To: Design
Subject: Kick-off, wooden solar-powered toy car kit

Schools, science shops and museum shops ask us for a model that shows children how sunlight becomes motion. We want a wooden toy car that a child of eight builds and then runs outdoors or by a bright window. It should look like an open single-seater racing car. It runs straight, so it needs no steering.

Targets
- Volume: 20,000 kits a year.
- Built size: at most 250 mm long, 130 mm wide and 120 mm high. Mass: at most 150 g.
- Power: sunlight only, 3 V and 0.75 W in full sun. No battery.
- Running: at least 1 m/s on a smooth level floor in full sun, and it starts by itself in half sun. It passes over a 5 mm high obstacle between its wheels.
- Stopping: by hand, without a tool.
- Building: no glue, knife or file; at most a small household screwdriver.
- Handling: a hand leaning on the driver's opening with 100 N; a 100 N knock straight back on the front edge; 20 N down on the tail; 20 N sideways at the highest point.
- Environment: dry, 0 to 45 °C.
- Safety: EN 71-1, ages 8 and up.
- Packing: unbuilt, in our standard box, 250 x 170 x 60 mm outside.
- Cost: at most 4 US dollars a kit at the factory gate, without the box.

We are a general toy and kit works. We have presses for small plastics, saws, routers, laser cutters, printing and packing lines. Outside suppliers offer turned, stamped and bent metal, rubber goods, springs, fasteners, small motors and electrical parts. Please propose the layout and say which risks need testing.

**Design reasoning**

Positions along the car are measured from the front axle toward the tail; heights are from the floor.

**1. What half sun asks of the drive**

I size the drive at the 150 g limit, 1.47 N. With an assumed total drag of 5% of the weight, the wheels need 0.074 N. On a 37 mm wheel that is 0.074 x 18.5 = 1.4 mN m.

The supply is a bought epoxy panel, 70 x 80 mm. Its two cell fields total 2 x 29.5 x 70 = 41 cm², which at about 18% efficiency gives the 0.75 W. The motor is a bought RF-300 can: 3,500 rpm unloaded, 0.8 mN m running, 1.7 mN m at stall. The panel limits the stall current, so half sun gives about half the stall torque.

- Direct drive gives 0.85 mN m in half sun. It would not start.
- 6 to 1 runs at about 0.95 m/s, below target. A 72-tooth gear of the same module would also almost touch the floor.
- 4 to 1 at 85% efficiency gives 1.7 x 4 x 0.85 = 5.8 mN m at stall and 2.9 in half sun. Unloaded speed is 875 rpm, or 1.7 m/s; under load, 1.7 x (1 - 1.4/5.8) = 1.3 m/s.

I take 4 to 1 in one spur stage: 12 and 48 teeth, module 0.5. The gear is 24.7 mm across its tips and clears the floor by 18.5 - 12.35 = 6.1 mm.

**2. Where an 80 mm panel goes on a racing car**

Flat on the deck, the panel would take up nearly all of the 83 mm behind the seat. The motor stands 7.8 mm above the deck there and would be in its way. A post carries the panel above the tail instead, with its top at 105.5 mm. The price is a sideways lever, which the post and bulkhead must hold.

**3. A body that packs flat and needs no glue**

A moulded shell would need a large tool and would not be wooden. A glued box breaks the building rule. I use 20 plywood pieces in 15 shapes, joined by tenons and cross laps.

All are 3 mm thick, so one sheet and one laser process serve the whole body, which helps the cost. The laser also lets slots follow each batch's gauged thickness, from 2.7 to 3.3 mm; a fixed cutting die could not.

Each side plate has two hooks that drop through the deck and slide forward. Plain tenons would resist lifting only by friction. The bulkhead then drops in behind both plates and locks them.

**4. The leaning hand sets the sheet and the axle**

With 100 N at the front of the cockpit opening, 44 mm behind the front axle, that axle carries 100 x 96/140 = 69 N, or 34 N a wheel.

- Deck beam: 34 N acts about 27 mm from the side plate. The beam is whole over 25 mm, so the stress is 34 x 27/(25 x 3²/6) = 24.5 MPa. In 2 mm sheet it would be 55 MPa. I therefore put the side plates' front mortises behind this beam.
- Axle: the wheel's middle is 12.5 mm outside the support's. A 2 mm rod sees 34 x 12.5/0.785 = 540 MPa. Soft mild steel would bend, so I buy hard-drawn rod.

The opening in the deck ends at 75 mm, which leaves the deck behind it whole apart from joints and the motor bay.

**5. Wheels that grip and axles that run in wood**

At stall the tyres push with 5.8/18.5 = 0.31 N. At an estimated 115 g, with half the weight on the rear axle, this asks for a friction coefficient of 0.55. Bare plywood or polypropylene could slip, so soft TPE tyres stretch over polypropylene hubs. The hub bores are blind and cover the axle ends, because EN 71-1 restricts projecting rods.

Each axle turns in 2.2 mm holes in two supports. At 150 g and a friction coefficient of 0.3, bearing friction is 1.47 N x 1 mm x 0.3 = 0.44 mN m, which the drive can spare. Ball bearings or bushes would add four bought pieces for little gain.

Nylon collars inside the supports leave 0.6 mm of side play. Hubs, collars and the axle gear grip plain rod with three small crushing ribs, so the axle needs no knurl or groove.

**6. Gear centres that a child cannot set wrongly**

A motor in slotted holes would leave the mesh to the builder. Here the motor's 6.2 mm boss presses between three flats in its plate, and the plate presses into the deck down to its shoulders. Two M1.6 screws only keep the boss in.

Centres are 15.0 mm on the floor. They become 15.2 mm when the car is lifted and the axle drops in its holes. The 2 mm gear runs in the middle of the 5 mm pinion, so side play does not uncover its teeth.

**7. One loop of wire**

The circuit is panel, two-pole connector, motor and back. The panel limits the current to 250 mA, so there is no fuse or control board. Pulling the plug stops the car. A resin bead holds the leads at the panel, and the motor plate's shoulder presses them against the deck.

**Making**

- Plywood pieces: laser-cut and left bare. The deck is cut with its face grain across the car. Holes and tenon lengths stay fixed; slots and tenon depths follow the gauged sheet.
- Hubs (PP), tyres (TPE) and collars (PA6): injection-moulded. At 80,000 of each a year, the tools spread thinly.
- Axle gear (acetal) and pinion (PA6): injection-moulded, 20,000 of each.
- Draft is 1° on the hub, on the collar and on the gear's hub.
- Bought: panel, motor, two 2 x 100 mm nickel-plated axles, two screws, foam tape, connector and 28 AWG leads.

**Assembly**

1. Start with the bare deck.
2. Push the gear on the rear axle until its back is 43 mm from the end. At each end add a collar, a support, a hub and its tyre, and slide the set on the deck from behind.
3. Build the front set without a gear and slide it on from the front.
4. Press the motor into its plate, fit the screws and pinion, lay the leads, and press the plate into its bay.
5. Drop in the side plates and slide them forward. Fit the cowl, bulkhead and seat back.
6. Fit the column and steering wheel to the dashboard, then the dashboard and nose to the car.
7. Slide on the struts and press on the spoiler.
8. Fit the post and pad, tape on the panel, and join the plug.

For service, the post lifts off the bulkhead, and the motor plate lifts out with its motor.

**Check against the brief**

- Volume: the processes suit 20,000 kits; line capacity to be tested.
- Size: met, 220 x 114 x 106 mm.
- Mass: met by estimate, 115 g; about 132 g in denser plywood.
- Power: met by the panel's rating, 3 V and 0.75 W; no battery.
- Speed and half-sun start: 1.3 m/s and 2.9 against 1.4 mN m are calculated at 150 g; to be tested.
- Running straight: play in the bearing holes can skew each axle by 0.2/76, or 0.15°; to be tested on the floor.
- Obstacle: met, 6.1 mm under the gear.
- Stopping: met, by the plug.
- Building: no glue, knife or file, and one screwdriver: met. Push fits on the axles should need 25 to 30 N; to be tested with children.
- Leaning hand: to be tested. The front beam's 24.5 MPa rises to 34 x 27/(25 x 2.7²/6) = 30 MPa in the thinnest sheet, against roughly 27 MPa across the face grain. With its grain along the car such a deck could break, and a beam that snaps under a child's hand leaves splinters, so the deck's face grain runs across the car, this beam's strong way. The deck ahead of the rear axle then bends across the grain. With the hand at the back of the opening, 75 mm behind the front axle, the rear axle carries 100 x 75/140 = 54 N, 31 mm behind the side plates' ends. Beside the bulkhead's mortises 62 mm of the deck's width is left, which sees 54 x 31/(62 x 2.7²/6) = 22 MPa in the thinnest sheet. That is under 27 MPa, but not by much, and the core ply carries most of it. The 27 MPa needs a thick core: birch of three equal plies has only about 11 MPa this way, and the deck would break. The sheet's make-up isn't fixed yet; it must be ordered with a thick core, or the deck stiffened ahead of the rear axle. Before release the deck must therefore hold the hand at both ends of the opening, in the thinnest sheet that we accept.
- Front knock: to be tested. The two nose tenons see 91/(2 x 5.5 x 3) = 2.8 MPa in shear, but the knock lands ahead of the side plates and tries to lift the nose off them, and only friction holds it down.
- Tail load: the spoiler bends at 8 MPa between its struts. Pressed on one tip, it sees 20 x 25/(15.7 x 2.7²/6) = 26 MPa at the strut's mortise in the thinnest sheet, so its face grain must run across the car too, which isn't specified yet. The strut joints are to be tested.
- Sideways load: at the panel's top, 16.3 mm above the bulkhead, it bends the post at 20 x 16.3/(25 x 3²/6) = 9 MPa, but only friction keeps the bulkhead's tenons from lifting; to be tested. If they slip, they need a catch under the deck.
- Environment: bare plywood suits dry use; fits at 0 and 45 °C to be tested.
- EN 71-1: to be tested, especially the wing tips, rounded by only 0.6 mm.
- Packing: the largest piece is 168 x 98 mm and the motor is 24.4 mm across, so each piece fits; the full packing layout is to be tested.
- Cost: not costed. One sheet thickness, wooden bearings, plain axles and no control board serve it, but quotes for the bought parts, sheet and laser time must be summed against the 4 dollars.

Trade-offs I accept: a side knock above about 25 N can shift a collar, the gears mesh less deeply with the car in the air, and the connector hangs free on its leads.

design.py (build123d, millimetres) builds the pieces and their assembly, and ends with product, the parts list, where each made piece names the folder of its shop programs. Its other words: bodies: what moves as one, the first standing still; joins: how the copies of a body hold; joints: a tree, each at 0 in the pose drawn; couples: gears, screws, belts and cables; rolls: how it runs on the floor; cables: drawn only; order: each copy with the way it comes from, and how far; show: about six seconds of the product at work; along: threaded on before the wire is fixed; carries: the load of its use; yearly: how many are made in a year; spec: the ratings, loads, sizes and flows of such a product; drives: what moves each axis. Part 1 of 2:

FILE: design.py
"""Wooden solar racing car: a slot-together plywood body, one panel, one motor and one spur stage.

x runs across the car, y from the front axle to the tail, z up. The car drives toward -y.
"""
from math import acos, asin, atan, cos, degrees, hypot, pi, radians, sin, tan

from build123d import *


# Plywood and its joints
T = 3  # as gauged on each batch, 2.7 to 3.3: slots and tenon depths follow it, holes and tenon lengths don't
SLOT = T - 0.05  # across the sheet
GRIP = 0.2  # a mortise is this much shorter than its tenon, and a skew slot bites this much at its edges
NUB_H, NUB_R = 0.1, 1.5  # nubs in the square cross laps and the hooks crush, and take up 0.1 either way within a batch
EASE = 0.4  # lead-in on tenons and at the mouths of cross laps
SIDES = (-1, 1)

# Axles
WHEELBASE = 140
WHEEL_D, WHEEL_W, TRACK = 37, 12, 101
AXLE_Z = WHEEL_D / 2
AXLE_D = 2
AXLE_L, AXLE_CHAMFER = 100, 0.3
BORE_D, LEAD_IN = 2.05, 0.3  # the bores of hubs, collars and gears only guide the 2 mm shaft
CREST_D, CRUSH_RIBS, CRUSH_ARC, CRUSH_RAMP = 1.92, 3, 18, 10  # narrow ribs in them grip it 0.08 tight, and go on with a thumb's 25 to 30 N; arc and ramp in degrees
HUB_GRIP, COLLAR_GRIP, GEAR_GRIP, PINION_GRIP = 4.5, 2.5, 2, 2.5  # length of the ribs
BEARING_D = 2.2  # the axles run in the bare wood
COLLAR_D, COLLAR_L = 6.5, 4
SIDE_PLAY = 0.6
DRAFT, ROOT_R = 1, 0.3  # of the moulded pieces

# Deck; the heights of the body are taken from its top face
DECK_Z = 38
DECK_HALF = 42.5
TAIL_Y, TAIL_CORNER_Y = 160, 151
POD_X, POD_REAR_Y, POD_FRONT_Y, POD_R = 49, 119.5, 108.5, 5
ARCH_Y = 124.5
FLANK = (29, 91.5)
WAIST = (17.5, 19.5)
BEAM_REAR_Y = 8.5
BEAM_FRONT_Y = -8
WELL_FROM, WELL_TO, WELL_LEDGE, WELL_R = 25, 75, 3, 5  # the cockpit's opening; behind it the deck bears the rear axle's load

# Axle supports
SUPPORT_X, SUPPORT_W, SUPPORT_H, SUPPORT_FOOT, SUPPORT_R = 38, 18, 8, 3.3, 6

# Side plates: they close toward the nose
SIDE_X, TOE = 9.7, 7
SIDE_TIP = -25
SIDE_TENONS, SIDE_TENON = (24, 80), 14  # the front mortises lie behind the deck's front beam, which bears the axle's load and is whole
HOOK_L, HOOK_H = 4, 3.5  # each tenon hooks forward under the deck, and the bulkhead keeps it from sliding back
HOOK_PLAY = 0.4  # of a hook, lengthwise, as it drops through its mortise
SCUTTLE, SCUTTLE_H = 33, 24.5
COCKPIT_FRONT, COCKPIT_REAR, COCKPIT_H = 44, 65, 13
BOLSTER, BOLSTER_H = 69, 26.5

# Nose and front wing, measured down the slope from the top edge
NOSE_Y, NOSE_H, NOSE_SLOPE = 20, 26, 24
NOSE_HALF, NOSE_L = 18.8, 65.3
NOSE_ROOT, NOSE_ROOT_R = (13.7, 41), 5
WING_KINK, WING_TIP, WING_CORNER = (43.7, 43.5), (51.2, 39.5), (49.5, 56.7)
NOSE_TENON_AT, NOSE_TENON = 9.3, 5.5

# Dashboard with its mirrors, measured down from its top edge
DASH_Y, DASH_H, DASH_LEAN = 22.6, 30.3, 12
MIRROR_TIP, MIRROR_H, MIRROR_R = 32.2, 7.3, 4
NOTCH_X, NOTCH_W, NOTCH_H = 21, 6, 3
LEG_X, DASH_L = 19, 17
DASH_LAP = 11

# Steering wheel
STEERING_D, STEERING_Y, STEERING_H, COLUMN_RISE = 18, 30, 30, 58
COLUMN_AT, COLUMN_W, COLUMN_TENON, STEERING_TENON = 11, 6.5, 5, 4.5

# Seat back
SEAT_Y = 75.8
SEAT_FOOT_H, SEAT_LAP_H = 15, 21
HIP_HALF, HIP_H, HIP_R = 27.3, 27.7, 4
SHOULDER_HALF, SHOULDER_H, SHOULDER_R = 21.4, 39.5, 7
NECK_HALF, HEAD_HALF, HEAD_H, HEAD_CROWN = 7.8, 11, 50, 1.2

# Bulkhead and the cowl in front of it
BULKHEAD_Y, BULKHEAD_H = 110.5, 51.2
BULKHEAD_FOOT, BULKHEAD_TOP, BULKHEAD_R = 27.6, 16.7, 11
BULKHEAD_TENON_X, BULKHEAD_TENON = 13, 18
COWL_Y, COWL_H, COWL_SLOPE, COWL_L = 108.4, 16.7, 20, 32
COWL_FRONT, COWL_HIP, COWL_REAR = 21, (27.3, 7), 24.5
COWL_TENON_AT, COWL_TENON = 11, 6

# Panel post, pad and tape
POST_W, POST_H = 25, 61
POST_FOOT_H, POST_LAP_H, POST_TENON = 33, 42, 18
PAD_W, PAD_L = 22.6, 37
TAPE_W, TAPE_L, TAPE_T, TAPE_X = 8, 35, 1, 6.5

# Solar panel
PANEL_W, PANEL_L, PANEL_Y = 70, 80, 122
BOARD_T, RESIN_T, RESIN_EDGE = 1.2, 1.3, 3
FIELD_W, FIELD_L, FIELD_GAP = 29.5, 70, 3.5
CELL_T = 0.3
SOLDER_PAD_X, SOLDER_PAD_PITCH, SOLDER_H = -13.5, 3, 0.7
BEAD_X, BEAD_L, BEAD_W, BEAD_H, BEAD_PITCH = -18.5, 3, 5, 1.8, 1.3  # a bead of resin grips the leads

# Spoiler and its struts
SPOILER_Y, SPOILER_H, SPOILER_TILT = 168.5, 30.5, 5
SPOILER_HALF, SPOILER_FRONT, SPOILER_REAR, SPOILER_SWEEP, SPOILER_R = 48.5, 11, 8.5, 3.5, 7
STRUT_X, STRUT_Y, STRUT_TOP, STRUT_TENON = 23.2, 143, 16, 4
STRUT_FOOT, STRUT_LAP, STRUT_JAW = 17, 8, 6

# Hub and tyre, along the axle from the hub's inner rim
RIM_D, RIM_LIP, FACE_D, SIDEWALL = 32, 0.3, 26.2, 2.2
HUB_WALL, SPOKES, SPOKE_W, SPOKE_R = 1, 5, 3, 1.5
RIB_W, RIB_FROM, RIDGE_W, RIDGE_H = 1.1, 3, 1.6, 1.2
BOSS_D, BOSS_OUT = 5.6, 3
NAVE_D, DIMPLE_D = 8, 5.6
TYRE_STRETCH = 0.025  # the tyre is moulded this much under its seat, and drawn unstretched
TYRE_R, TYRE_CROWN = 1.4, 0.5
HOLLOW_W, HOLLOW_DEPTH = 6, 1.2  # the tyre is hollow between its two beads
GROOVE_W, GROOVE_DEPTH, GROOVE_PITCH, TREAD_BLOCKS, ZIGZAG = 0.6, 0.6, 2.7, 24, 1.1

# Spur stage, 4 to 1
MODULE, PRESSURE_ANGLE, SHIFT, DEDENDUM = 0.5, 20, 0.3, 1.4  # it runs freely at centres of 14.85 to 15.25
PINION_THINNING, GEAR_THINNING = 0.05, 0.1  # together the backlash
PINION_TEETH, PINION_W = 12, 5
GEAR_TEETH, GEAR_W = 48, 2
GEAR_WEB, GEAR_RIM_D, GEAR_HUB_D, GEAR_HUB_L = 1.4, 19, 5.5, 6

# RF-300 can motor, its plate and its bay
MOTOR_D, MOTOR_L, MOTOR_BOSS_D, MOTOR_BOSS_L, MOTOR_SHAFT_L = 24.4, 12.5, 6.2, 1.5, 10
MOTOR_PCD, MOTOR_HOLES = 17, 6
SCREW_D, SCREW_PITCH, SCREW_L, SCREW_HEAD_D = 1.6, 0.35, 5, 4.2
PILOT_D, PILOT_GRIP_D = 6.5, 6.1  # three flats in this hole centre the boss and fix the mesh; nothing is set by hand
SCREW_HOLE_D = 2.2  # the screws only keep the boss in its hole, and are run down until their heads touch
MOTOR_FACE_T, END_CAP_T, TAG_PITCH, TAG_L = 2.5, 1.5, 4, 2
FLAT_DEPTH, FLAT_FROM = 0.5, 5  # the D-cut end of the 2 mm shaft; the pinion stops on its shoulder
ROTOR_D, ROTOR_FROM, ROTOR_L = 17, 4.5, 3
AXLE_RISE = (BEARING_D - AXLE_D) / 2  # the car's weight lifts the axle in its holes: centres are 15 on the floor, 15.2 in the air
MOTOR_Z = AXLE_Z + AXLE_RISE + MODULE * (PINION_TEETH + GEAR_TEETH) / 2
PINION_X = T / 2 - FLAT_FROM
GEAR_X = PINION_X - (PINION_W + GEAR_W) / 2 + GEAR_HUB_L  # the teeth run in the middle of the pinion's
PLATE_W, PLATE_SHOULDER, PLATE_H, PLATE_FOOT = 30, 3, 9, 11
PLATE_NIB, LEAD_NOTCH_W, LEAD_NOTCH_H = 7, 2.4, 0.8  # the plate's front shoulder presses the leads on the deck
BAY_FROM, BAY_TO, BAY_L = -9.5, 16, 25.6

# Two-pole connector of 2.0 mm pitch, and the leads
POLE_PITCH = 2
LEAD_D = 1
CONNECTOR_AT, CONNECTOR_LEAN = (-44.5, 128, 78.2), 13
PLUG_W, PLUG_T, PLUG_OUT, PLUG_IN = 3.8, 2.6, 5, 4
PLUG_LIP, PLUG_LIP_H = 0.3, 1
SOCKET_W, SOCKET_T, SOCKET_L = 6, 4.4, 6.5
CONTACT_D, PIN_D = 1.2, 0.6

# Where the slanted plates lie: the middle plane of each
NOSE = Plane(origin=(0, NOSE_Y, DECK_Z + NOSE_H)).rotated((NOSE_SLOPE, 0, 0))
COWL = Plane(origin=(0, COWL_Y, DECK_Z + COWL_H)).rotated((-COWL_SLOPE, 0, 0))
DASH = Plane(origin=(0, DASH_Y, DECK_Z + DASH_H)).rotated((90 + DASH_LEAN, 0, 0))
SPOILER = Plane(origin=(0, SPOILER_Y, DECK_Z + SPOILER_H)).rotated((SPOILER_TILT, 0, 0))
STEERING = Plane(origin=(0, STEERING_Y, DECK_Z + STEERING_H)).rotated((COLUMN_RISE - 90, 0, 0)).offset(T / 2)


def across(y):
    """The plane of a plate that stands across the deck."""
    return Plane(origin=(0, y, DECK_Z), x_dir=(1, 0, 0), z_dir=(0, -1, 0))


def lengthwise(x, y, turn=0):
    """The plane of a plate that stands along the deck, turned from +y toward +x."""
    a = radians(turn)
    return Plane(origin=(x, y, DECK_Z), x_dir=(sin(a), cos(a), 0), z_dir=(cos(a), -sin(a), 0))


def side_x(y):
    """From the centre line to the middle of a side plate."""
    return SIDE_X + y * tan(radians(TOE))


def on_side(point):
    """A point of the body in the coordinates of a side plate."""
    return point.Y / cos(radians(TOE)), point.Z - DECK_Z


def seen_by_side(slope):
    """The slope of a plate, measured along a side plate."""
    return degrees(atan(tan(radians(slope)) * cos(radians(TOE))))


def skew_slot(slope):
    """The width of a slot where a side plate crosses a plate of this slope (90: upright)."""
    skew = asin(sin(radians(slope)) * sin(radians(TOE)))
    return T / cos(skew) + T * tan(skew) - GRIP


def outline(corners):
    """A face through corners (x, y) or (x, y, radius)."""
    with BuildSketch() as sketch:
        with BuildLine():
            Polyline([c[:2] for c in corners], close=True)
        make_face()
        for x, y, radius in (c for c in corners if len(c) == 3):
            fillet(sketch.vertices().sort_by_distance((x, y, 0))[0], radius)
    return sketch.sketch


def symmetric(corners):
    """A face from the corners of its right half."""
    return outline([*corners, *((-x, *rest) for x, *rest in reversed(corners) if x)])


def corners_near(sketch, points):
    return [sketch.vertices().sort_by_distance(Vector(point))[0] for point in points]


def pair(place, width):
    """The two corners of a tenon's tip or a slot's mouth."""
    return [(place * Pos(s * width / 2, 0)).position for s in SIDES]


def cross_lap(depth):
    """A slot from its floor at the origin out along +y, with two pairs of nubs."""
    with BuildSketch() as sketch:
        Rectangle(SLOT, depth + T, align=(Align.CENTER, Align.MIN))
        with Locations(*((s * (SLOT / 2 + NUB_R - NUB_H), depth * part) for s in SIDES for part in (0.25, 0.7))):
            Circle(NUB_R, mode=Mode.SUBTRACT)
    return sketch.sketch


def hooked_tenon():
    """A tenon down from the origin, with a toe toward -x that draws the deck up on a nub."""
    sole = -SLOT - HOOK_H
    with BuildSketch() as sketch:
        add(outline([(0, 0), (0, -SLOT), (-HOOK_L, -SLOT), (-HOOK_L, sole, 1.5), (SIDE_TENON, sole, 1.5), (SIDE_TENON, 0)]))
        chamfer(corners_near(sketch, [(-HOOK_L, -SLOT)]), EASE)
        with Locations((-HOOK_L / 2, NUB_H - SLOT - NUB_R)):
            Circle(NUB_R)
    return sketch.sketch


def side_mortises(plane, slope, at, length):
    """The two slots of a sloping plate that take the tenons of the side plates."""
    x = side_x(plane.from_local_coords((0, -at, 0)).Y)
    turn = degrees(atan(tan(radians(TOE)) * cos(radians(slope))))
    with BuildSketch() as sketch:
        with Locations(*(Location((s * x, -at), -s * turn) for s in SIDES)):
            Rectangle(skew_slot(slope), length - GRIP)
    return sketch.sketch


FROM_LEFT = (Align.MIN, Align.CENTER)
UPWARD, DOWNWARD = (Align.CENTER, Align.MIN), (Align.CENTER, Align.MAX)
STANDING, HANGING = (Align.CENTER, Align.CENTER, Align.MIN), (Align.CENTER, Align.CENTER, Align.MAX)


# Plywood pieces

def make_deck():
    tail_y = (TAIL_Y + TAIL_CORNER_Y) / 2
    with BuildPart() as deck:
        with BuildSketch() as face:
            add(symmetric([(DECK_HALF, BEAM_FRONT_Y, 1), (DECK_HALF, BEAM_REAR_Y, 1),
                           WAIST, FLANK, (POD_X, POD_FRONT_Y, POD_R), (POD_X, POD_REAR_Y, POD_R), (DECK_HALF, ARCH_Y), (DECK_HALF, TAIL_CORNER_Y)]))
            with BuildLine():
                tail = ThreePointArc((DECK_HALF, TAIL_CORNER_Y), (0, TAIL_Y), (-DECK_HALF, TAIL_CORNER_Y))
                Line(tail @ 1, tail @ 0)
            make_face()
            for s in SIDES:
                # open slots for the axle supports and the spoiler struts
                with Locations((s * SUPPORT_X, 0)):
                    Rectangle(SLOT, SUPPORT_W, align=DOWNWARD, mode=Mode.SUBTRACT)
                with Locations((s * SUPPORT_X, WHEELBASE), (s * STRUT_X, STRUT_Y + STRUT_LAP)):
                    Rectangle(SLOT, SUPPORT_W, align=UPWARD, mode=Mode.SUBTRACT)
                for x, y in ((SUPPORT_X, BEAM_FRONT_Y), (SUPPORT_X, tail_y), (STRUT_X, tail_y)):
                    chamfer(corners_near(face, pair(Pos(s * x, y), SLOT)), EASE)
                # mortises for the side plates and the bulkhead
                with Locations(Location((s * SIDE_X, 0), -s * TOE)):
                    with Locations(*((0, u - SIDE_TENON / 2) for u in SIDE_TENONS)):
                        Rectangle(SLOT, SIDE_TENON + HOOK_L + HOOK_PLAY, align=UPWARD, mode=Mode.SUBTRACT)
                with Locations((s * BULKHEAD_TENON_X, BULKHEAD_Y)):
                    Rectangle(BULKHEAD_TENON - GRIP, SLOT, mode=Mode.SUBTRACT)
            add(symmetric([(side_x(y) - T / 2 - WELL_LEDGE, y, WELL_R) for y in (WELL_FROM, WELL_TO)]), mode=Mode.SUBTRACT)
            # motor bay, with a notch at each end for the motor plate
            with Locations((BAY_FROM, WHEELBASE)):
                RectangleRounded(BAY_TO - BAY_FROM, BAY_L, 1.5, align=FROM_LEFT, mode=Mode.SUBTRACT)
            with Locations((0, WHEELBASE)):
                Rectangle(SLOT, PLATE_W - GRIP, mode=Mode.SUBTRACT)
        extrude(amount=T / 2, both=True)
    return deck.part


def make_axle_support():
    half, axle = SUPPORT_W / 2, AXLE_Z - DECK_Z
    with BuildPart() as support:
        with BuildSketch() as face:
            add(symmetric([(half, axle - SUPPORT_FOOT, SUPPORT_R), (half, SUPPORT_H - half)]))
            with Locations((0, SUPPORT_H - half)):
                Circle(half)
            with Locations(Location((0, -T / 2), 90)):
                add(cross_lap(half), mode=Mode.SUBTRACT)  # takes the deck
            chamfer(corners_near(face, pair(Location((-half, -T / 2), 90), SLOT)), EASE)
            with Locations((0, axle)):
                Circle(BEARING_D / 2, mode=Mode.SUBTRACT)
        extrude(amount=T / 2, both=True)
    return support.part


def make_side_plate():
    def seat(plane, slope, at):
        """The middle of a tenon, the slope there, and the height of the edge on which the plate lies."""
        u, h = on_side(plane.from_local_coords((0, -at, 0)))
        angle = seen_by_side(slope)
        drop = (skew_slot(abs(slope)) + GRIP) / 2 / cos(radians(angle))
        return Location((u, h), angle), lambda x: h - drop + (x - u) * tan(radians(angle))

    nose_tenon, nose_edge = seat(NOSE, NOSE_SLOPE, NOSE_TENON_AT)
    cowl_tenon, cowl_edge = seat(COWL, -COWL_SLOPE, COWL_TENON_AT)
    nose_end = on_side(NOSE.origin)[0]
    seat_at = on_side(across(SEAT_Y).origin)[0]
    rear = on_side(across(BULKHEAD_Y).origin)[0] - (skew_slot(90) + GRIP) / 2 / cos(radians(TOE))
    dash_lap = Location(on_side(DASH.from_local_coords((0, -DASH_LAP, 0))), 90 - seen_by_side(90 - DASH_LEAN))
    with BuildPart() as side:
        with BuildSketch() as face:
            add(outline([(SIDE_TIP, 0), (rear, 0), (rear, cowl_edge(rear)), (seat_at, cowl_edge(seat_at)), (seat_at, BOLSTER_H), (BOLSTER, BOLSTER_H, 1),
                         (COCKPIT_REAR, COCKPIT_H, 3), (COCKPIT_FRONT, COCKPIT_H, 2), (SCUTTLE, SCUTTLE_H, 3),
                         (nose_end + T, SCUTTLE_H), (nose_end, nose_edge(nose_end)), (SIDE_TIP, nose_edge(SIDE_TIP), 1)]))
            with Locations(*((u - SIDE_TENON / 2, 0) for u in SIDE_TENONS)):
                add(hooked_tenon())
            for middle, length in ((nose_tenon, NOSE_TENON), (cowl_tenon, COWL_TENON)):
                tip = middle * Pos(0, T / 2)
                with Locations(tip):
                    Rectangle(length, 2 * T, align=DOWNWARD)
                chamfer(corners_near(face, pair(tip, length)), EASE)
            # cross laps with the seat back and the dashboard
            with Locations((seat_at, SEAT_LAP_H)):
                Rectangle(skew_slot(90), BOLSTER_H, align=UPWARD, mode=Mode.SUBTRACT)
            with Locations(dash_lap):
                Rectangle(skew_slot(90 - DASH_LEAN), DASH_L, align=UPWARD, mode=Mode.SUBTRACT)
            for mouth in (Pos(seat_at, BOLSTER_H), dash_lap * Pos(0, SCUTTLE_H - dash_lap.position.Y)):
                chamfer(corners_near(face, pair(mouth, T)), EASE)
        extrude(amount=T / 2, both=True)
    return side.part


def make_nose():
    def down(x, y, *radius):
        return (x, -y, *radius)

    with BuildPart() as nose:
        with BuildSketch():
            add(symmetric([down(0, NOSE_L, 30), down(*WING_CORNER, 3.5), down(*WING_TIP, 0.6), down(*WING_KINK), down(*NOSE_ROOT, NOSE_ROOT_R), (NOSE_HALF, 0, 0.5)]))
            add(side_mortises(NOSE, NOSE_SLOPE, NOSE_TENON_AT, NOSE_TENON), mode=Mode.SUBTRACT)
        extrude(amount=T / 2, both=True)
    return nose.part


def make_cowl():
    with BuildPart() as cowl:
        with BuildSketch():
            add(symmetric([(COWL_FRONT, -COWL_L), (COWL_HIP[0], -COWL_HIP[1], 3), (COWL_REAR, 0)]))
            add(side_mortises(COWL, COWL_SLOPE, COWL_TENON_AT, COWL_TENON), mode=Mode.SUBTRACT)
        extrude(amount=T / 2, both=True)
    return cowl.part


def make_dashboard():
    lap_x = side_x(DASH.from_local_coords((0, -DASH_LAP, 0)).Y)
    drift = (DASH_L - DASH_LAP) * sin(radians(DASH_LEAN)) * tan(radians(TOE))  # the side plates spread toward the slots' mouths
    half = skew_slot(90 - DASH_LEAN) / 2
    with BuildPart() as dash:
        with BuildSketch():
            add(symmetric([(lap_x - half, -DASH_L, EASE), (lap_x - half, -DASH_LAP), (lap_x + half, -DASH_LAP), (lap_x + half + drift, -DASH_L, EASE),
                           (LEG_X, -DASH_L, 3.5), (LEG_X, -MIRROR_H, 4), (MIRROR_TIP, -MIRROR_H, 0.5), (MIRROR_TIP, 0, MIRROR_R),
                           (NOTCH_X + NOTCH_W / 2, 0, 1), (NOTCH_X, -NOTCH_H, 1.5), (NOTCH_X - NOTCH_W / 2, 0, 1)]))
            with Locations((0, -COLUMN_AT)):
                Rectangle(SLOT, COLUMN_TENON - GRIP, mode=Mode.SUBTRACT)  # for the steering column
        extrude(amount=T / 2, both=True)
    return dash.part


def make_steering_column():
    def at(plane, up, out):
        point = plane.from_local_coords((0, up, out))
        return point.Y - DASH_Y, point.Z - DECK_Z

    root, neck, tip = COLUMN_TENON / 2, COLUMN_W / 2, STEERING_TENON / 2
    with BuildPart() as column:
        with BuildSketch() as face:
            add(outline([at(DASH, -COLUMN_AT + root, T / 2), at(DASH, -COLUMN_AT - root, T / 2), at(DASH, -COLUMN_AT - root, -T / 2),
                         at(DASH, -COLUMN_AT - COLUMN_TENON, -T / 2), (*at(DASH, -COLUMN_AT - COLUMN_TENON, -T / 2 - COLUMN_W), 3),
                         at(STEERING, neck, -T / 2), at(STEERING, tip, -T / 2), at(STEERING, tip, T / 2),
                         at(STEERING, -tip, T / 2), at(STEERING, -tip, -T / 2), at(STEERING, -neck, -T / 2),
                         at(DASH, -COLUMN_AT + COLUMN_W, -T / 2), at(DASH, -COLUMN_AT + root, -T / 2)]))
            tips = [point for s in SIDES for point in (at(DASH, -COLUMN_AT + s * root, T / 2), at(STEERING, s * tip, T / 2))]
            chamfer(corners_near(face, tips), EASE)
        extrude(amount=T / 2, both=True)
    return column.part


def make_steering_wheel():
    with BuildPart() as wheel:
        with BuildSketch():
            Circle(STEERING_D / 2)
            Rectangle(SLOT, STEERING_TENON - GRIP, mode=Mode.SUBTRACT)
        extrude(amount=T / 2, both=True)
    return wheel.part


def make_seat_back():
    ear = (HEAD_HALF, (SHOULDER_H + HEAD_H) / 2)
    temple = (NECK_HALF, HEAD_H - HEAD_CROWN)
    with BuildPart() as seat:
        with BuildSketch() as face:
            add(symmetric([(HIP_HALF, SEAT_FOOT_H, 1.5), (HIP_HALF, HIP_H, HIP_R), (SHOULDER_HALF, HIP_H, 1.5), (SHOULDER_HALF, SHOULDER_H, SHOULDER_R)]))
            with BuildLine():  # headrest
                cheek = ThreePointArc((NECK_HALF, SHOULDER_H), ear, temple)
                mirror(cheek, Plane.YZ)
                ThreePointArc(temple, (0, HEAD_H), (-temple[0], temple[1]))
                Line((-NECK_HALF, SHOULDER_H), (NECK_HALF, SHOULDER_H))
            make_face()
            for s in SIDES:  # cross laps with the side plates
                with Locations((s * side_x(SEAT_Y), SEAT_LAP_H)):
                    Rectangle(skew_slot(90), SEAT_LAP_H, align=DOWNWARD, mode=Mode.SUBTRACT)
                chamfer(corners_near(face, pair(Pos(s * side_x(SEAT_Y), SEAT_FOOT_H), T)), EASE)
        extrude(amount=T / 2, both=True)
    return seat.part


def make_bulkhead():
    with BuildPart() as bulkhead:
        with BuildSketch() as face:
            add(symmetric([(BULKHEAD_FOOT, 0, 1), (BULKHEAD_TOP, BULKHEAD_H, BULKHEAD_R)]))
            with Locations((-BULKHEAD_TENON_X, 0), (BULKHEAD_TENON_X, 0)):
                Rectangle(BULKHEAD_TENON, T, align=DOWNWARD)
            with Locations((0, POST_LAP_H)):
                Rectangle(SLOT, BULKHEAD_H, align=UPWARD, mode=Mode.SUBTRACT)  # cross lap with the post
            tips = [tip for s in SIDES for tip in pair(Pos(s * BULKHEAD_TENON_X, -T), BULKHEAD_TENON)]
            chamfer(corners_near(face, tips + pair(Pos(0, BULKHEAD_H), SLOT)), EASE)
        extrude(amount=T / 2, both=True)
    return bulkhead.part


def make_panel_post():
    with BuildPart() as post:
        with BuildSketch() as face:
            add(symmetric([(POST_W / 2, POST_FOOT_H, 5), (POST_W / 2, POST_H)]))
            with Locations((0, POST_H)):
                Rectangle(POST_TENON, T, align=UPWARD)
            with Locations(Location((0, POST_LAP_H), 180)):
                add(cross_lap(POST_LAP_H - POST_FOOT_H), mode=Mode.SUBTRACT)  # takes the bulkhead
            chamfer(corners_near(face, pair(Pos(0, POST_H + T), POST_TENON) + pair(Pos(0, POST_FOOT_H), SLOT)), EASE)
        extrude(amount=T / 2, both=True)
    return post.part


def make_panel_pad():
    with BuildPart() as pad:
        with BuildSketch():
            RectangleRounded(PAD_W, PAD_L, 1)
            Rectangle(SLOT, POST_TENON - GRIP, mode=Mode.SUBTRACT)
        extrude(amount=T / 2, both=True)
    return pad.part


def make_spoiler_strut():
    def at(along, up):
        point = SPOILER.from_local_coords((0, along, up))
        return point.Y - STRUT_Y, point.Z - DECK_Z

    with BuildPart() as strut:
        with BuildSketch() as face:
            add(outline([(0, -T - STRUT_JAW, 1.5), (STRUT_FOOT, -T - STRUT_JAW, 3), at(STRUT_TOP / 2, -T / 2),
                         at(STRUT_TENON / 2, -T / 2), at(STRUT_TENON / 2, T / 2), at(-STRUT_TENON / 2, T / 2), at(-STRUT_TENON / 2, -T / 2),
                         at(-STRUT_TOP / 2, -T / 2), (0, T)]))
            with Locations(Location((STRUT_LAP, -T / 2), 90)):
                add(cross_lap(STRUT_LAP), mode=Mode.SUBTRACT)  # takes the deck
            tip = [at(s * STRUT_TENON / 2, T / 2) for s in SIDES]
            chamfer(corners_near(face, tip + pair(Location((0, -T / 2), 90), SLOT)), EASE)
        extrude(amount=T / 2, both=True)
    return strut.part


def make_spoiler():
    with BuildPart() as spoiler:
        with BuildSketch() as face:
            with BuildLine():
                front = ThreePointArc((-SPOILER_HALF, SPOILER_SWEEP - SPOILER_FRONT), (0, -SPOILER_FRONT), (SPOILER_HALF, SPOILER_SWEEP - SPOILER_FRONT))
                rear = ThreePointArc((SPOILER_HALF, SPOILER_SWEEP + SPOILER_REAR), (0, SPOILER_REAR), (-SPOILER_HALF, SPOILER_SWEEP + SPOILER_REAR))
                Line(front @ 1, rear @ 0)
                Line(rear @ 1, front @ 0)
            make_face()
            fillet(face.vertices().group_by(Axis.Y)[0], SPOILER_R)
            fillet(face.vertices().group_by(Axis.Y)[-1], 2)
            with Locations((-STRUT_X, 0), (STRUT_X, 0)):
                Rectangle(SLOT, STRUT_TENON - GRIP, mode=Mode.SUBTRACT)
        extrude(amount=T / 2, both=True)
    return spoiler.part


def make_motor_plate():
    half, motor = PLATE_W / 2, MOTOR_Z - DECK_Z
    with BuildPart() as plate:
        with BuildSketch():
            add(outline([(-half, motor - PLATE_FOOT, 6), (half, motor - PLATE_FOOT, 6), (half, 0), (half + PLATE_SHOULDER, 0), (half + PLATE_SHOULDER, PLATE_H, 5),
                         (-half - PLATE_NIB, PLATE_H, 5), (-half - PLATE_NIB, 0), (-half, 0)]))
            with Locations((-half - PLATE_NIB / 2, 0)):
                RectangleRounded(LEAD_NOTCH_W, 2 * LEAD_NOTCH_H, 0.3, mode=Mode.SUBTRACT)
            with Locations((0, motor)):
                Circle(PILOT_D / 2, mode=Mode.SUBTRACT)  # for the RF-300's bearing boss
                with PolarLocations(PILOT_GRIP_D / 2, 3, start_angle=-90):
                    Rectangle(1, PILOT_D / 2, align=FROM_LEFT)
                with PolarLocations(MOTOR_PCD / 2, 2):
                    Circle(SCREW_HOLE_D / 2, mode=Mode.SUBTRACT)
        extrude(amount=T / 2, both=True)
    return plate.part


# Running gear

TYRE_FACE = RIM_LIP + WHEEL_W
HUB_L = TYRE_FACE + RIM_LIP
HUB_SHOULDER = TYRE_FACE - SIDEWALL
HUB_PARTING = HUB_SHOULDER - HUB_WALL
HUB_X = TRACK / 2 - HUB_L / 2
AXLE_SEAT = AXLE_L / 2 - HUB_X  # the floor of the hub's bore
RIM_TAPER = HUB_SHOULDER * tan(radians(DRAFT))
COLLAR_X = SUPPORT_X - T / 2 - SIDE_PLAY / 2 - COLLAR_L


def shaft_bore(length, grip, flat=0):
    """The room for a 2 mm shaft, up from its mouth: a lead-in, a guide, and ramped ribs over the last of its length."""
    guide, crest, ribs_from = BORE_D / 2, CREST_D / 2, length - grip
    root = crest + LEAD_IN
    with BuildPart() as rib:
        with BuildSketch(Plane.XZ):
            Polygon((root, ribs_from - LEAD_IN / tan(radians(CRUSH_RAMP))), (root, length), (crest, length), (crest, ribs_from), align=None)
        revolve(axis=Axis.Z, revolution_arc=CRUSH_ARC)
    with BuildPart() as bore:
        Cylinder(guide, length, align=STANDING)
        with PolarLocations(0, CRUSH_RIBS, start_angle=-CRUSH_ARC / 2):
            add(rib.part, mode=Mode.SUBTRACT)
        if flat:  # the first rib moves in with the flat
            with Locations((guide - flat, 0, 0)):
                Box(BORE_D, BORE_D, length, align=(Align.MIN, Align.CENTER, Align.MIN), mode=Mode.SUBTRACT)
            with Locations(Location((-flat, 0), -CRUSH_ARC / 2)):
                add(rib.part, mode=Mode.SUBTRACT)
        Cone(guide + LEAD_IN, 0, guide + LEAD_IN, align=STANDING)
    return bore.part


def make_hub():
    rim, face, boss, nave, dimple = RIM_D / 2, FACE_D / 2, BOSS_D / 2, NAVE_D / 2, DIMPLE_D / 2
    dish, nave_top = face - HUB_WALL, HUB_L - 0.5
    with BuildPart() as hub:
        with BuildSketch(Plane.XZ):  # rim, web, nave and boss
            add(outline([(rim - HUB_WALL, 0), (rim, 0), (rim - RIM_TAPER, HUB_SHOULDER, 0.6), (face, HUB_SHOULDER), (face, HUB_L, ROOT_R),
                         (dish + RIM_TAPER, HUB_L, ROOT_R), (dish, HUB_SHOULDER, ROOT_R), (nave, HUB_SHOULDER, ROOT_R), (nave - RIM_TAPER, nave_top, 0.6),
                         (0, nave_top), (0, -BOSS_OUT), (boss - 1.5 * RIM_TAPER, -BOSS_OUT), (boss, HUB_PARTING, ROOT_R),
                         (rim - HUB_WALL - RIM_TAPER, HUB_PARTING, ROOT_R)]))
        revolve(axis=Axis.Z)
        with BuildSketch(Plane.XY.offset(HUB_PARTING)) as windows:
            Circle(dish - 2 * ROOT_R)
            Circle(nave + 2 * ROOT_R, mode=Mode.SUBTRACT)
            with PolarLocations(0, SPOKES):
                Rectangle(rim, SPOKE_W, align=FROM_LEFT, mode=Mode.SUBTRACT)
            fillet(windows.vertices().filter_by(lambda v: hypot(v.X, v.Y) > dish / 2), SPOKE_R)
        extrude(amount=HUB_WALL, mode=Mode.SUBTRACT)
        with BuildSketch(Plane.XY.offset(HUB_PARTING)):  # a deep rib behind each spoke
            with PolarLocations(boss / 2, SPOKES):
                Rectangle(rim - HUB_WALL / 2 - boss / 2, RIB_W, align=FROM_LEFT)
        extrude(amount=RIB_FROM - HUB_PARTING, taper=DRAFT)
        with BuildSketch(Plane.XY.offset(HUB_SHOULDER)):  # and a ridge on it
            with PolarLocations(boss / 2, SPOKES):
                Rectangle(face - 0.2 - boss / 2, RIDGE_W, align=FROM_LEFT)
        extrude(amount=RIDGE_H, taper=20)
        with BuildSketch(Plane.XZ):  # the nave's dimple, and under it a core that keeps the boss's wall even
            add(outline([(0, AXLE_SEAT + 1.5), (boss / 2 - RIM_TAPER, AXLE_SEAT + 1.5), (boss / 2, HUB_SHOULDER, ROOT_R),
                         (dimple - RIM_TAPER, HUB_SHOULDER, 0.6), (dimple, nave_top), (0, nave_top)]))
        revolve(axis=Axis.Z, mode=Mode.SUBTRACT)
        with Locations((0, 0, -BOSS_OUT)):  # the axle's end stops on the floor of the bore
            add(shaft_bore(BOSS_OUT + AXLE_SEAT, HUB_GRIP), mode=Mode.SUBTRACT)
    return hub.part


def make_tyre():
    tread, seat, lip = WHEEL_D / 2, RIM_D / 2 * (1 - TYRE_STRETCH), FACE_D / 2 * (1 - TYRE_STRETCH)
    shoulder, middle = tread - TYRE_CROWN, RIM_LIP + WHEEL_W / 2
    zigzag = [(ZIGZAG / 2 * (-1) ** k, k * GROOVE_PITCH) for k in range(-2, 3)]
    zigzag = [(zigzag[0][0], -WHEEL_W), *zigzag, (zigzag[-1][0], WHEEL_W)]
    with BuildPart() as tyre:
        with BuildSketch(Plane.XZ) as section:
            with BuildLine():
                Polyline((shoulder, TYRE_FACE), (lip, TYRE_FACE), (lip, HUB_SHOULDER), (seat - RIM_TAPER, HUB_SHOULDER), (seat, RIM_LIP), (shoulder, RIM_LIP))
                ThreePointArc((shoulder, RIM_LIP), (tread, middle), (shoulder, TYRE_FACE))
            make_face()
            fillet(section.vertices().group_by(Axis.X)[-1], TYRE_R)
            with Locations(*((tread, middle + k * GROOVE_PITCH) for k in (-1, 0, 1))):
                Rectangle(2 * GROOVE_DEPTH, GROOVE_W, mode=Mode.SUBTRACT)
            with Locations((seat - HOLLOW_DEPTH / 2, (RIM_LIP + HUB_SHOULDER) / 2 + RIM_LIP)):
                RectangleRounded(3 * HOLLOW_DEPTH, HOLLOW_W, HOLLOW_DEPTH, mode=Mode.SUBTRACT)
        revolve(axis=Axis.Z)
        with BuildPart(mode=Mode.PRIVATE) as groove:
            with BuildSketch(Plane.YZ.offset(tread - GROOVE_DEPTH - 0.1)):
                with Locations((0, middle)):
                    Polygon(*((a + GROOVE_W / 2, z) for a, z in zigzag), *((a - GROOVE_W / 2, z) for a, z in reversed(zigzag)), align=None)
            extrude(amount=2 * GROOVE_DEPTH)
        with PolarLocations(0, TREAD_BLOCKS, start_angle=180 / TREAD_BLOCKS):
            add(groove.part, mode=Mode.SUBTRACT)
    return tyre.part


def make_collar():
    """It goes on wide end first, and its rounded end bears on the support."""
    with BuildPart() as collar:
        with BuildSketch():
            Circle(COLLAR_D / 2)
        extrude(amount=COLLAR_L, taper=DRAFT)
        fillet(collar.edges().sort_by(Axis.Z)[-1], 0.5)
        add(shaft_bore(COLLAR_L, COLLAR_GRIP), mode=Mode.SUBTRACT)
    return collar.part


def toothed(teeth, shift, thinning):
    """The face of an involute spur gear with rounded roots, and a tooth on +x."""
    pitch, alpha = MODULE * teeth / 2, radians(PRESSURE_ANGLE)
    base, tip, root = pitch * cos(alpha), pitch + MODULE * (1 + shift), pitch - MODULE * (DEDENDUM - shift)
    thickness = MODULE * (pi / 2 + 2 * shift * tan(alpha)) - thinning
    foot = root + 0.3 * MODULE
    start = max(base, foot)

    def flank(radius, k, side):
        roll = acos(base / max(radius, base))
        angle = 2 * pi * k / teeth + side * (thickness / 2 / pitch + tan(alpha) - alpha - tan(roll) + roll)
        return radius * cos(angle), radius * sin(angle)

    with BuildSketch() as face:
        with BuildLine():
            for k in range(teeth):
                for side in SIDES:
                    Spline([flank(start + (tip - start) * (i / 4) ** 1.5, k, side) for i in range(5)])
                    if foot < base:
                        Line(flank(foot, k, side), flank(base, k, side))
                RadiusArc(flank(tip, k, -1), flank(tip, k, 1), -tip)
                ThreePointArc(flank(foot, k, 1), flank(root, k + 0.5, 0), flank(foot, k + 1, -1))
        make_face()
    return face.sketch


def make_axle_gear():
    """It goes on hub first; the thumbs press on the flat back of its web."""
    web = GEAR_HUB_L - GEAR_WEB
    with BuildPart() as gear:
        with BuildSketch(Plane.XY.offset(GEAR_HUB_L - GEAR_W)):
            add(toothed(GEAR_TEETH, -SHIFT, GEAR_THINNING))
        extrude(amount=GEAR_W)
        with Locations((0, 0, web)):
            Cylinder(GEAR_RIM_D / 2, GEAR_W, align=HANGING, mode=Mode.SUBTRACT)
        with BuildSketch(Plane.XY.offset(web)):
            Circle(GEAR_HUB_D / 2)
        extrude(amount=-web, taper=DRAFT)
        fillet(gear.edges().filter_by_position(Axis.Z, web - 0.01, web + 0.01).filter_by(GeomType.CIRCLE), ROOT_R)
        add(shaft_bore(GEAR_HUB_L, GEAR_GRIP), mode=Mode.SUBTRACT)
    return gear.part


def make_pinion():
    with BuildPart() as pinion:
        extrude(toothed(PINION_TEETH, SHIFT, PINION_THINNING), amount=PINION_W, dir=(0, 0, 1))
        add(shaft_bore(PINION_W, PINION_GRIP, FLAT_DEPTH), mode=Mode.SUBTRACT)  # for the motor's D-cut shaft
    return pinion.part


# Bought parts

TAG_Z = END_CAP_T - MOTOR_L


def make_axle():
    """A plain rod, the same at the front and the rear, and either way round."""
    with BuildPart() as axle:
        Cylinder(AXLE_D / 2, AXLE_L)
        chamfer(axle.edges().filter_by(GeomType.CIRCLE), AXLE_CHAMFER)
    return axle.part


def make_motor():
    """Can, ring magnet, bushes and end cap; the face is at z = 0."""
    with BuildPart() as motor:
        Cylinder(MOTOR_D / 2, MOTOR_L, align=HANGING)
        fillet(motor.edges().filter_by(GeomType.CIRCLE), 0.6)
        Cylinder(MOTOR_BOSS_D / 2, MOTOR_BOSS_L, align=STANDING)
        chamfer(motor.edges().sort_by(Axis.Z)[-1], LEAD_IN)
        with Locations((0, 0, -MOTOR_FACE_T)):
            Cylinder(ROTOR_D / 2 + 0.4, MOTOR_L - MOTOR_FACE_T - END_CAP_T, align=HANGING, mode=Mode.SUBTRACT)
        with Locations((0, 0, MOTOR_BOSS_L)):
            Cylinder(AXLE_D / 2 + 0.02, MOTOR_BOSS_L + MOTOR_L - 0.4, align=HANGING, mode=Mode.SUBTRACT)
        with PolarLocations(MOTOR_PCD / 2, MOTOR_HOLES):
            Cylinder(SCREW_D / 2, MOTOR_FACE_T + 1, align=HANGING, mode=Mode.SUBTRACT)
        with Locations(*((s * TAG_PITCH / 2, MOTOR_D / 2, TAG_Z) for s in SIDES)):
            Box(1.6, 2 * TAG_L, 0.4)  # solder tags
    return motor.part


def make_motor_rotor():
    """Shaft, three wound poles and commutator."""
    with BuildPart() as rotor:
        with BuildSketch(Plane.XY.offset(-ROTOR_FROM)):
            Circle(ROTOR_D / 2)
            Circle(ROTOR_D / 2 - 1, mode=Mode.SUBTRACT)
            with PolarLocations(ROTOR_D / 2, 3, start_angle=60):
                Rectangle(4, 2, mode=Mode.SUBTRACT)
            with PolarLocations(0, 3):
                Rectangle(ROTOR_D / 2 - 0.5, 2, align=FROM_LEFT)
        extrude(amount=-ROTOR_L)
        with Locations((0, 0, -ROTOR_FROM - ROTOR_L / 2)):
            with PolarLocations(ROTOR_D / 4 + 0.4, 3):
                Cylinder(2.6, 4, rotation=(0, 90, 0))  # windings
        with Locations((0, 0, -MOTOR_FACE_T - 0.1)):
            Cylinder(1.8, MOTOR_L - MOTOR_FACE_T - END_CAP_T - 0.2, align=HANGING)  # thrust sleeve and commutator
        with Locations((0, 0, MOTOR_SHAFT_L)):
            Cylinder(AXLE_D / 2, MOTOR_SHAFT_L + MOTOR_L - 0.5, align=HANGING)
        chamfer(rotor.edges().sort_by(Axis.Z)[-1], AXLE_CHAMFER)
        with Locations((AXLE_D - FLAT_DEPTH, 0, FLAT_FROM)):
            Box(AXLE_D, AXLE_D, MOTOR_SHAFT_L, align=STANDING, mode=Mode.SUBTRACT)  # the flat that drives the pinion
    return rotor.part


def make_motor_screw():
    with BuildPart() as screw:  # M1.6 pan head with its washer formed on
        Cylinder(SCREW_D, 1.5, align=STANDING)
        fillet(screw.edges().sort_by(Axis.Z)[-1], 0.6)
        Cylinder(SCREW_HEAD_D / 2, 0.4, align=STANDING)
        Cylinder(SCREW_D / 2, SCREW_L, align=HANGING)
        with Locations((0, 0, 1.5)):
            with PolarLocations(0, 2, angular_range=180):
                Box(1.7, 0.4, 0.8, align=HANGING, mode=Mode.SUBTRACT)
    return screw.part


SOLDER_PADS = [(SOLDER_PAD_X, s * SOLDER_PAD_PITCH / 2, 0) for s in SIDES]
FIELDS = [(s * (FIELD_W + FIELD_GAP) / 2, 0, BOARD_T + RESIN_T - CELL_T) for s in SIDES]


def make_panel():
    """The glass-epoxy board under its dome of resin."""
    with BuildPart() as panel:
        with BuildSketch():
            RectangleRounded(PANEL_W, PANEL_L, 1)
        extrude(amount=BOARD_T + RESIN_T)
        for section, half in ((Plane.XZ, PANEL_W / 2), (Plane.YZ, PANEL_L / 2)):
            with BuildSketch(section):  # the resin falls away to each edge
                with BuildLine():
                    fall = TangentArc((half - RESIN_EDGE, BOARD_T + RESIN_T), (half + 0.1, BOARD_T), tangent=(1, 0))
                    Polyline(fall @ 1, fall @ 1 + (0, T), fall @ 0 + (0, T), fall @ 0)
                make_face()
                mirror(about=Plane.YZ)
            extrude(amount=PANEL_L, both=True, mode=Mode.SUBTRACT)
        with Locations(*FIELDS):
            Box(FIELD_W, FIELD_L, CELL_T, align=STANDING, mode=Mode.SUBTRACT)
        with Locations(*SOLDER_PADS):
            Cylinder(1.1, SOLDER_H, align=HANGING)
        with BuildSketch(Plane.XY.offset(-BEAD_H)):
            with Locations((BEAD_X, 0)):
                RectangleRounded(BEAD_L, BEAD_W, 1)
        extrude(amount=BEAD_H)
        with Locations(*((BEAD_X, s * BEAD_PITCH / 2, -SOLDER_H) for s in SIDES)):
            Cylinder(LEAD_D / 2, BEAD_L + 1, rotation=(0, 90, 0), mode=Mode.SUBTRACT)
    return panel.part


def make_panel_cells():
    with BuildPart() as cells:
        Box(FIELD_W, FIELD_L, CELL_T, align=STANDING)
    return cells.part


def make_tape():
    with BuildPart() as tape:
        Box(TAPE_W, TAPE_L, TAPE_T, align=STANDING)
    return tape.part


def make_plug():
    """The mouth of the socket is at z = 0."""
    with BuildPart() as plug:
        with BuildSketch(Plane.XY.offset(-PLUG_IN)):
            RectangleRounded(PLUG_W, PLUG_T, 0.3)
            with Locations((0, PLUG_T / 2)):
                Rectangle(1, 0.8)  # key
            with GridLocations(POLE_PITCH, 0, 2, 1):
                Circle(CONTACT_D / 2, mode=Mode.SUBTRACT)
        extrude(amount=PLUG_IN + PLUG_OUT)
        with BuildSketch(Plane.XY.offset(PLUG_OUT)):  # a lip to pull it by
            RectangleRounded(PLUG_W + 2 * PLUG_LIP, PLUG_T + 2 * PLUG_LIP, 0.3)
            with GridLocations(POLE_PITCH, 0, 2, 1):
                Circle(CONTACT_D / 2, mode=Mode.SUBTRACT)
        extrude(amount=-PLUG_LIP_H)
    return plug.part


def make_socket():
    with BuildPart() as socket:
        Box(SOCKET_W, SOCKET_T, SOCKET_L, align=HANGING)
        fillet(socket.edges(), 0.5)
        with BuildSketch():
            RectangleRounded(PLUG_W, PLUG_T, 0.3)
            with Locations((0, PLUG_T / 2)):
                Rectangle(1, 0.8)  # keyway
        extrude(amount=-PLUG_IN, mode=Mode.SUBTRACT)
        with GridLocations(POLE_PITCH, 0, 2, 1):
            Hole(CONTACT_D / 2)
    return socket.part


def make_plug_contact():
    with BuildPart() as contact:
        Cylinder(CONTACT_D / 2, PLUG_IN + PLUG_OUT - 1, align=STANDING)
        Cylinder(PIN_D / 2, PLUG_IN, align=STANDING, mode=Mode.SUBTRACT)
    return contact.part


def make_socket_pin():
    with BuildPart() as pin:
        Cylinder(CONTACT_D / 2, SOCKET_L - PLUG_IN - 0.5, align=HANGING)
        Cylinder(PIN_D / 2, PLUG_IN - 1, align=STANDING)
    return pin.part


# Places

def on_axle(x, y, way, z=AXLE_Z, turn=0):
    """A round piece on a shaft across the car, its own z pointing to that side."""
    return Location(Plane(origin=(x, y, z), x_dir=(0, way, 0), z_dir=(way, 0, 0))) * Rot(0, 0, turn)

CORNERS = [(s, y) for y in (0, WHEELBASE) for s in SIDES]
MOTOR = on_axle(T / 2, WHEELBASE, -1, MOTOR_Z)
PINION_TURN = 180 / PINION_TEETH  # a gap faces the gear's tooth
PAD_TOP = DECK_Z + POST_H + T
PANEL = Location((0, PANEL_Y, PAD_TOP + TAPE_T))
CONNECTOR = Location(CONNECTOR_AT, (0, -CONNECTOR_LEAN, 0))

if __name__ == "__main__":
    support, side_plate, strut = make_axle_support(), make_side_plate(), make_spoiler_strut()
    axle, hub, tyre, collar = make_axle(), make_hub(), make_tyre(), make_collar()
    screw, tape, cells, contact, pin = make_motor_screw(), make_tape(), make_panel_cells(), make_plug_contact(), make_socket_pin()
    assembly = Compound(children=[
        Location((0, 0, DECK_Z - T / 2)) * make_deck(),  # Deck-1
        *[Location(lengthwise(s * SUPPORT_X, y, 0 if y else 180)) * support for s, y in CORNERS],  # Axle support
        *[Location(lengthwise(s * SIDE_X, 0, s * TOE)) * side_plate for s in SIDES],  # Side plate
        Location(NOSE) * make_nose(),  # Nose-1
        Location(DASH) * make_dashboard(),  # Dashboard-1
        Location(lengthwise(0, DASH_Y)) * make_steering_column(),  # Steering column-1
        Location(STEERING) * make_steering_wheel(),  # Steering wheel-1
        Location(across(SEAT_Y)) * make_seat_back(),  # Seat back-1
        Location(COWL) * make_cowl(),  # Cowl-1
        Location(across(BULKHEAD_Y)) * make_bulkhead(),  # Bulkhead-1
        Location(lengthwise(0, BULKHEAD_Y)) * make_panel_post(),  # Panel post-1
        Location((0, BULKHEAD_Y, PAD_TOP - T / 2)) * make_panel_pad(),  # Panel pad-1
        *[Location(lengthwise(s * STRUT_X, STRUT_Y)) * strut for s in SIDES],  # Spoiler strut
        Location(SPOILER) * make_spoiler(),  # Spoiler-1
        Location(lengthwise(0, WHEELBASE)) * make_motor_plate(),  # Motor plate-1
        *[on_axle(0, y, 1) * axle for y in (0, WHEELBASE)],  # Axle
        *[on_axle(s * COLLAR_X, y, s) * collar for s, y in CORNERS],  # Collar
        *[on_axle(s * HUB_X, y, s, turn=90) * hub for s, y in CORNERS],  # Hub
        *[on_axle(s * HUB_X, y, s) * tyre for s, y in CORNERS],  # Tyre
        on_axle(GEAR_X, WHEELBASE, -1) * make_axle_gear(),  # Axle gear-1
        on_axle(PINION_X, WHEELBASE, -1, MOTOR_Z, PINION_TURN) * make_pinion(),  # Pinion-1
        MOTOR * make_motor(),  # Motor-1
        MOTOR * Rot(0, 0, PINION_TURN) * make_motor_rotor(),  # Motor rotor-1
        *[MOTOR * Pos(s * MOTOR_PCD / 2, 0, T) * screw for s in SIDES],  # Motor screw
        *[Location((s * TAPE_X, BULKHEAD_Y, PAD_TOP)) * tape for s in SIDES],  # Tape
        PANEL * make_panel(),  # Panel-1
        *[PANEL * Pos(field) * cells for field in FIELDS],  # Panel cells
        CONNECTOR * make_plug(),  # Plug-1
        CONNECTOR * make_socket(),  # Socket-1
        *[CONNECTOR * Pos(s * POLE_PITCH / 2, 0, -PLUG_IN) * contact for s in SIDES],  # Plug contact
        *[CONNECTOR * Pos(s * POLE_PITCH / 2, 0, -PLUG_IN) * pin for s in SIDES],  # Socket pin
    ])


def copies(name, *numbers):
    return [f"{name}-{n}" for n in numbers]


def rounded(vector):
    return [round(v, 4) for v in vector]


def lead(finish, *points):
    return {"d": LEAD_D, "finish": finish, "through": [["chassis", [round(v, 2) for v in Vector(p)]] for p in points]}


def panel_lead(finish, s):
    """From a solder pad under the panel, through the bead, in a loop, into the plug."""
    under = [(SOLDER_PAD_X, SOLDER_PAD_PITCH), (BEAD_X + BEAD_L / 2, BEAD_PITCH), (BEAD_X - BEAD_L / 2, BEAD_PITCH)]
    start = [(PANEL * Pos(x, -s * pitch / 2, -SOLDER_H)).position for x, pitch in under]
    droop = (-23, PANEL_Y - s * BEAD_PITCH / 2, 101.3)
    loop = [(-28.5, 122, 96.8), (-35, 123, 94.4), (-40.5, 124.5, 95.7), (-45.8, 126, 98.6), (-49.4, 127, 96.2), (-48.8, 128, 90.5)]
    pole = [(CONNECTOR * Pos(s * POLE_PITCH / 2, 0, z)).position for z in (PLUG_OUT + 2, PLUG_OUT - 1)]
    return lead(finish, *start, droop, *((x, y - s * LEAD_D / 2, z - s * LEAD_D / 4) for x, y, z in loop), *pole)


def motor_lead(finish, s):
    """From the socket down to the deck, under the motor plate's shoulder, and up to a tag of the motor."""
    pole = [(CONNECTOR * Pos(s * POLE_PITCH / 2, 0, z)).position for z in (0.5 - SOCKET_L, -SOCKET_L - 2)]
    fall = [(-39.5 + s * LEAD_D / 2, 128, 60.8), (-36.8 + s * LEAD_D / 2, 128 - s * LEAD_D / 2, 50.5)]
    run = [(x, y - s * LEAD_D / 2, z - s * LEAD_D / 2) for x, y, z in ((-33.7, 128, 45.4), (-29.6, 128, 41.4), (-22, 127, 40.3))]
    notch_y = WHEELBASE - (PLATE_W + PLATE_NIB) / 2 - s * LEAD_D / 2
    grip = [(-9, notch_y, 39), *((x, notch_y, DECK_Z + LEAD_NOTCH_H / 2) for x in (-T / 2, T / 2)), (7, notch_y + 0.5, 39.5)]
    tag = (MOTOR * Pos(s * TAG_PITCH / 2, MOTOR_D / 2 + TAG_L, TAG_Z)).position
    return lead(finish, *pole, *fall, *run, *grip, (12, notch_y + 5, 45.5), tag + (0, -7, 2.5 - s), tag + (0, -2.5, 2 - s), tag)


PLYWOOD = ["Deck", "Axle support", "Side plate", "Nose", "Dashboard", "Steering column", "Steering wheel", "Seat back", "Cowl",
           "Bulkhead", "Panel post", "Panel pad", "Spoiler strut", "Spoiler", "Motor plate"]
MOTOR_NAME = "RF-300 solar DC motor 3 V 0.25 A, 3500 rpm, D-cut shaft"
PANEL_NAME = "epoxy solar panel 80 x 70, 3 V 250 mA 0.75 W"
CONNECTOR_NAME = "two-pole wire-to-wire connector, 2.0 mm pitch, 2 A"
RATIO = GEAR_TEETH / PINION_TEETH
MOTOR_RPM, MOTOR_RATED, MOTOR_STALL, GEAR_EFFICIENCY = 3500, 0.0008, 0.0017, 0.85  # N m; the panel's current limits the stall


def wheel_steps(*corners):
    """Onto each end of an axle go a collar, a support, a hub and its tyre."""
    return [{"put": [f"{name}-{k}"], "from": [s, 0, 0], "travel": 25} for s, k in zip(SIDES, corners) for name in ("Collar", "Axle support", "Hub", "Tyre")]


def hook_step(k, s):
    """A side plate drops through its mortises and is pushed forward."""
    back = lengthwise(s * SIDE_X, 0, s * TOE).x_dir * (HOOK_L + HOOK_PLAY / 2)
    return {"put": [f"Side plate-{k}"], "path": [rounded(back), [0, 0, 15]]}


product = {
    "name": "Wooden solar racing car",
    "yearly": 20000,
    "pieces": {
        **{name: {"folder": name.lower().replace(" ", "_"), "material": "plywood", "finish": "#e8d8b8 plywood"} for name in PLYWOOD},
        "Collar": {"folder": "collar", "material": "PA6", "finish": "#dcd8d2 plastic"},
        "Hub": {"folder": "hub", "material": "PP", "finish": "white plastic"},
        "Tyre": {"folder": "tyre", "material": "TPE", "finish": "black rubber"},
        "Axle gear": {"folder": "axle_gear", "material": "acetal (POM)", "finish": "white plastic"},
        "Pinion": {"folder": "pinion", "material": "PA6", "finish": "white plastic"},
        "Axle": {"bought": f"toy axle {AXLE_D} x {AXLE_L}, hard-drawn steel, nickel-plated", "material": "steel", "finish": "nickel", "grams": 2.46},
        "Motor": {"bought": MOTOR_NAME, "material": "steel", "finish": "zinc steel", "grams": 16,
                  "threads": [{"male": False, "d": SCREW_D, "pitch": SCREW_PITCH, "from": rounded(hole.position), "to": rounded(hole.position - (0, 0, MOTOR_FACE_T))}
                              for hole in PolarLocations(MOTOR_PCD / 2, MOTOR_HOLES)]},
        "Motor rotor": {"bought": MOTOR_NAME, "material": "steel", "finish": "steel", "grams": 5},
        "Motor screw": {"bought": f"washer-head screw M{SCREW_D} x {SCREW_L}, cross recess, with locking patch", "material": "steel", "finish": "zinc steel", "grams": 0.15,
                        "threads": [{"male": True, "d": SCREW_D, "pitch": SCREW_PITCH, "from": [0, 0, 0], "to": [0, 0, -SCREW_L]}]},
        "Tape": {"bought": "double-sided foam tape 8 x 35 x 1", "material": "foam", "finish": "white plastic", "grams": 0.05},
        "Panel": {"bought": PANEL_NAME, "material": "FR4", "finish": "black plastic", "grams": 17},
        "Panel cells": {"bought": PANEL_NAME, "material": "silicon", "finish": "#1d2830 plastic", "grams": 1.2},
        "Plug": {"bought": CONNECTOR_NAME, "material": "PA6", "finish": "#e4e4f0 plastic", "grams": 0.08},
        "Socket": {"bought": CONNECTOR_NAME, "material": "PA6", "finish": "#e4e4f0 plastic", "grams": 0.14},
        "Plug contact": {"bought": CONNECTOR_NAME, "material": "phosphor bronze", "finish": "tin", "grams": 0.04},
        "Socket pin": {"bought": CONNECTOR_NAME, "material": "brass", "finish": "tin", "grams": 0.03},
    },
    "bodies": {
        "chassis": ["Deck-1"],
        "front wheels": ["Axle-1", *(c for name in ("Collar", "Hub", "Tyre") for c in copies(name, 1, 2))],
        "rear wheels": ["Axle-2", "Axle gear-1", *(c for name in ("Collar", "Hub", "Tyre") for c in copies(name, 3, 4))],
        "rotor": ["Motor rotor-1", "Pinion-1"],
    },
    "joins": [
        *([c, "Deck-1", "press"] for c in [*copies("Axle support", 1, 2, 3, 4), *copies("Side plate", 1, 2), *copies("Spoiler strut", 1, 2), "Bulkhead-1", "Motor plate-1"]),
        *([c, side, "press"] for c in ("Nose-1", "Dashboard-1", "Seat back-1", "Cowl-1") for side in copies("Side plate", 1, 2)),
        *(["Spoiler-1", c, "press"] for c in copies("Spoiler strut", 1, 2)),
        ["Steering column-1", "Dashboard-1", "press"], ["Steering wheel-1", "Steering column-1", "press"],
        ["Panel post-1", "Bulkhead-1", "press"], ["Panel pad-1", "Panel post-1", "press"],
        *([c, "Panel-1", "glue"] for c in copies("Panel cells", 1, 2)),
        # The tape sticks by its own adhesive, and peels off; no glue is spread
        *([c, other, "glue"] for c in copies("Tape", 1, 2) for other in ("Panel pad-1", "Panel-1")),
        *([f"{name}-{k}", "Axle-1" if k < 3 else "Axle-2", "press"] for name in ("Collar", "Hub") for k in (1, 2, 3, 4)),
        # The tyres are stretched on
        *([f"Tyre-{k}", f"Hub-{k}", "press"] for k in (1, 2, 3, 4)),
        ["Motor-1", "Motor plate-1", "press"], ["Axle gear-1", "Axle-2", "press"], ["Pinion-1", "Motor rotor-1", "press"],
        # The plug holds by the spring of its contacts and comes apart by hand; the contacts are crimped on the leads and latch in their housings
        ["Plug-1", "Socket-1", "press"],
        *([c, housing, "press"] for name, housing in (("Plug contact", "Plug-1"), ("Socket pin", "Socket-1")) for c in copies(name, 1, 2)),
    ],
    "joints": [
        {"name": "front axle", "type": "hinge", "on": "chassis", "moves": "front wheels", "at": [0, 0, AXLE_Z], "axis": [1, 0, 0]},
        {"name": "rear axle", "type": "hinge", "on": "chassis", "moves": "rear wheels", "at": [0, WHEELBASE, AXLE_Z], "axis": [1, 0, 0]},
        {"name": "motor shaft", "type": "hinge", "on": "chassis", "moves": "rotor", "at": [0, WHEELBASE, MOTOR_Z], "axis": [1, 0, 0]},
    ],
    "couples": [{"follows": "motor shaft", "drive": "rear axle", "ratio": -RATIO, "between": ["Pinion-1", "Axle gear-1"]}],
    "drives": [{"joint": "rear axle", "by": ["Motor-1", "Motor rotor-1"], "rated": round(MOTOR_RATED * RATIO * GEAR_EFFICIENCY, 4),
                "peak": round(MOTOR_STALL * RATIO * GEAR_EFFICIENCY, 4), "speed": MOTOR_RPM * 6 / RATIO, "brake": False}],
    "rolls": {"along": [0, -1, 0], "wheels": [["front axle", *copies("Tyre", 1, 2)], ["rear axle", *copies("Tyre", 3, 4)]], "driven_by": "rear axle"},
    # One rail: the panel, 3 V and 250 mA in full sun, which limits its own current.
    # Plus: solder pad, red lead, plug, socket, red lead, motor tag. Minus: the same way back in black. Leads are 28 AWG.
    # The motor has no driver, brake or encoder; shade or pulling the plug stops it.
    "cables": [panel_lead("#c0283c plastic", 1), panel_lead("black plastic", -1), motor_lead("#c0283c plastic", 1), motor_lead("black plastic", -1)],
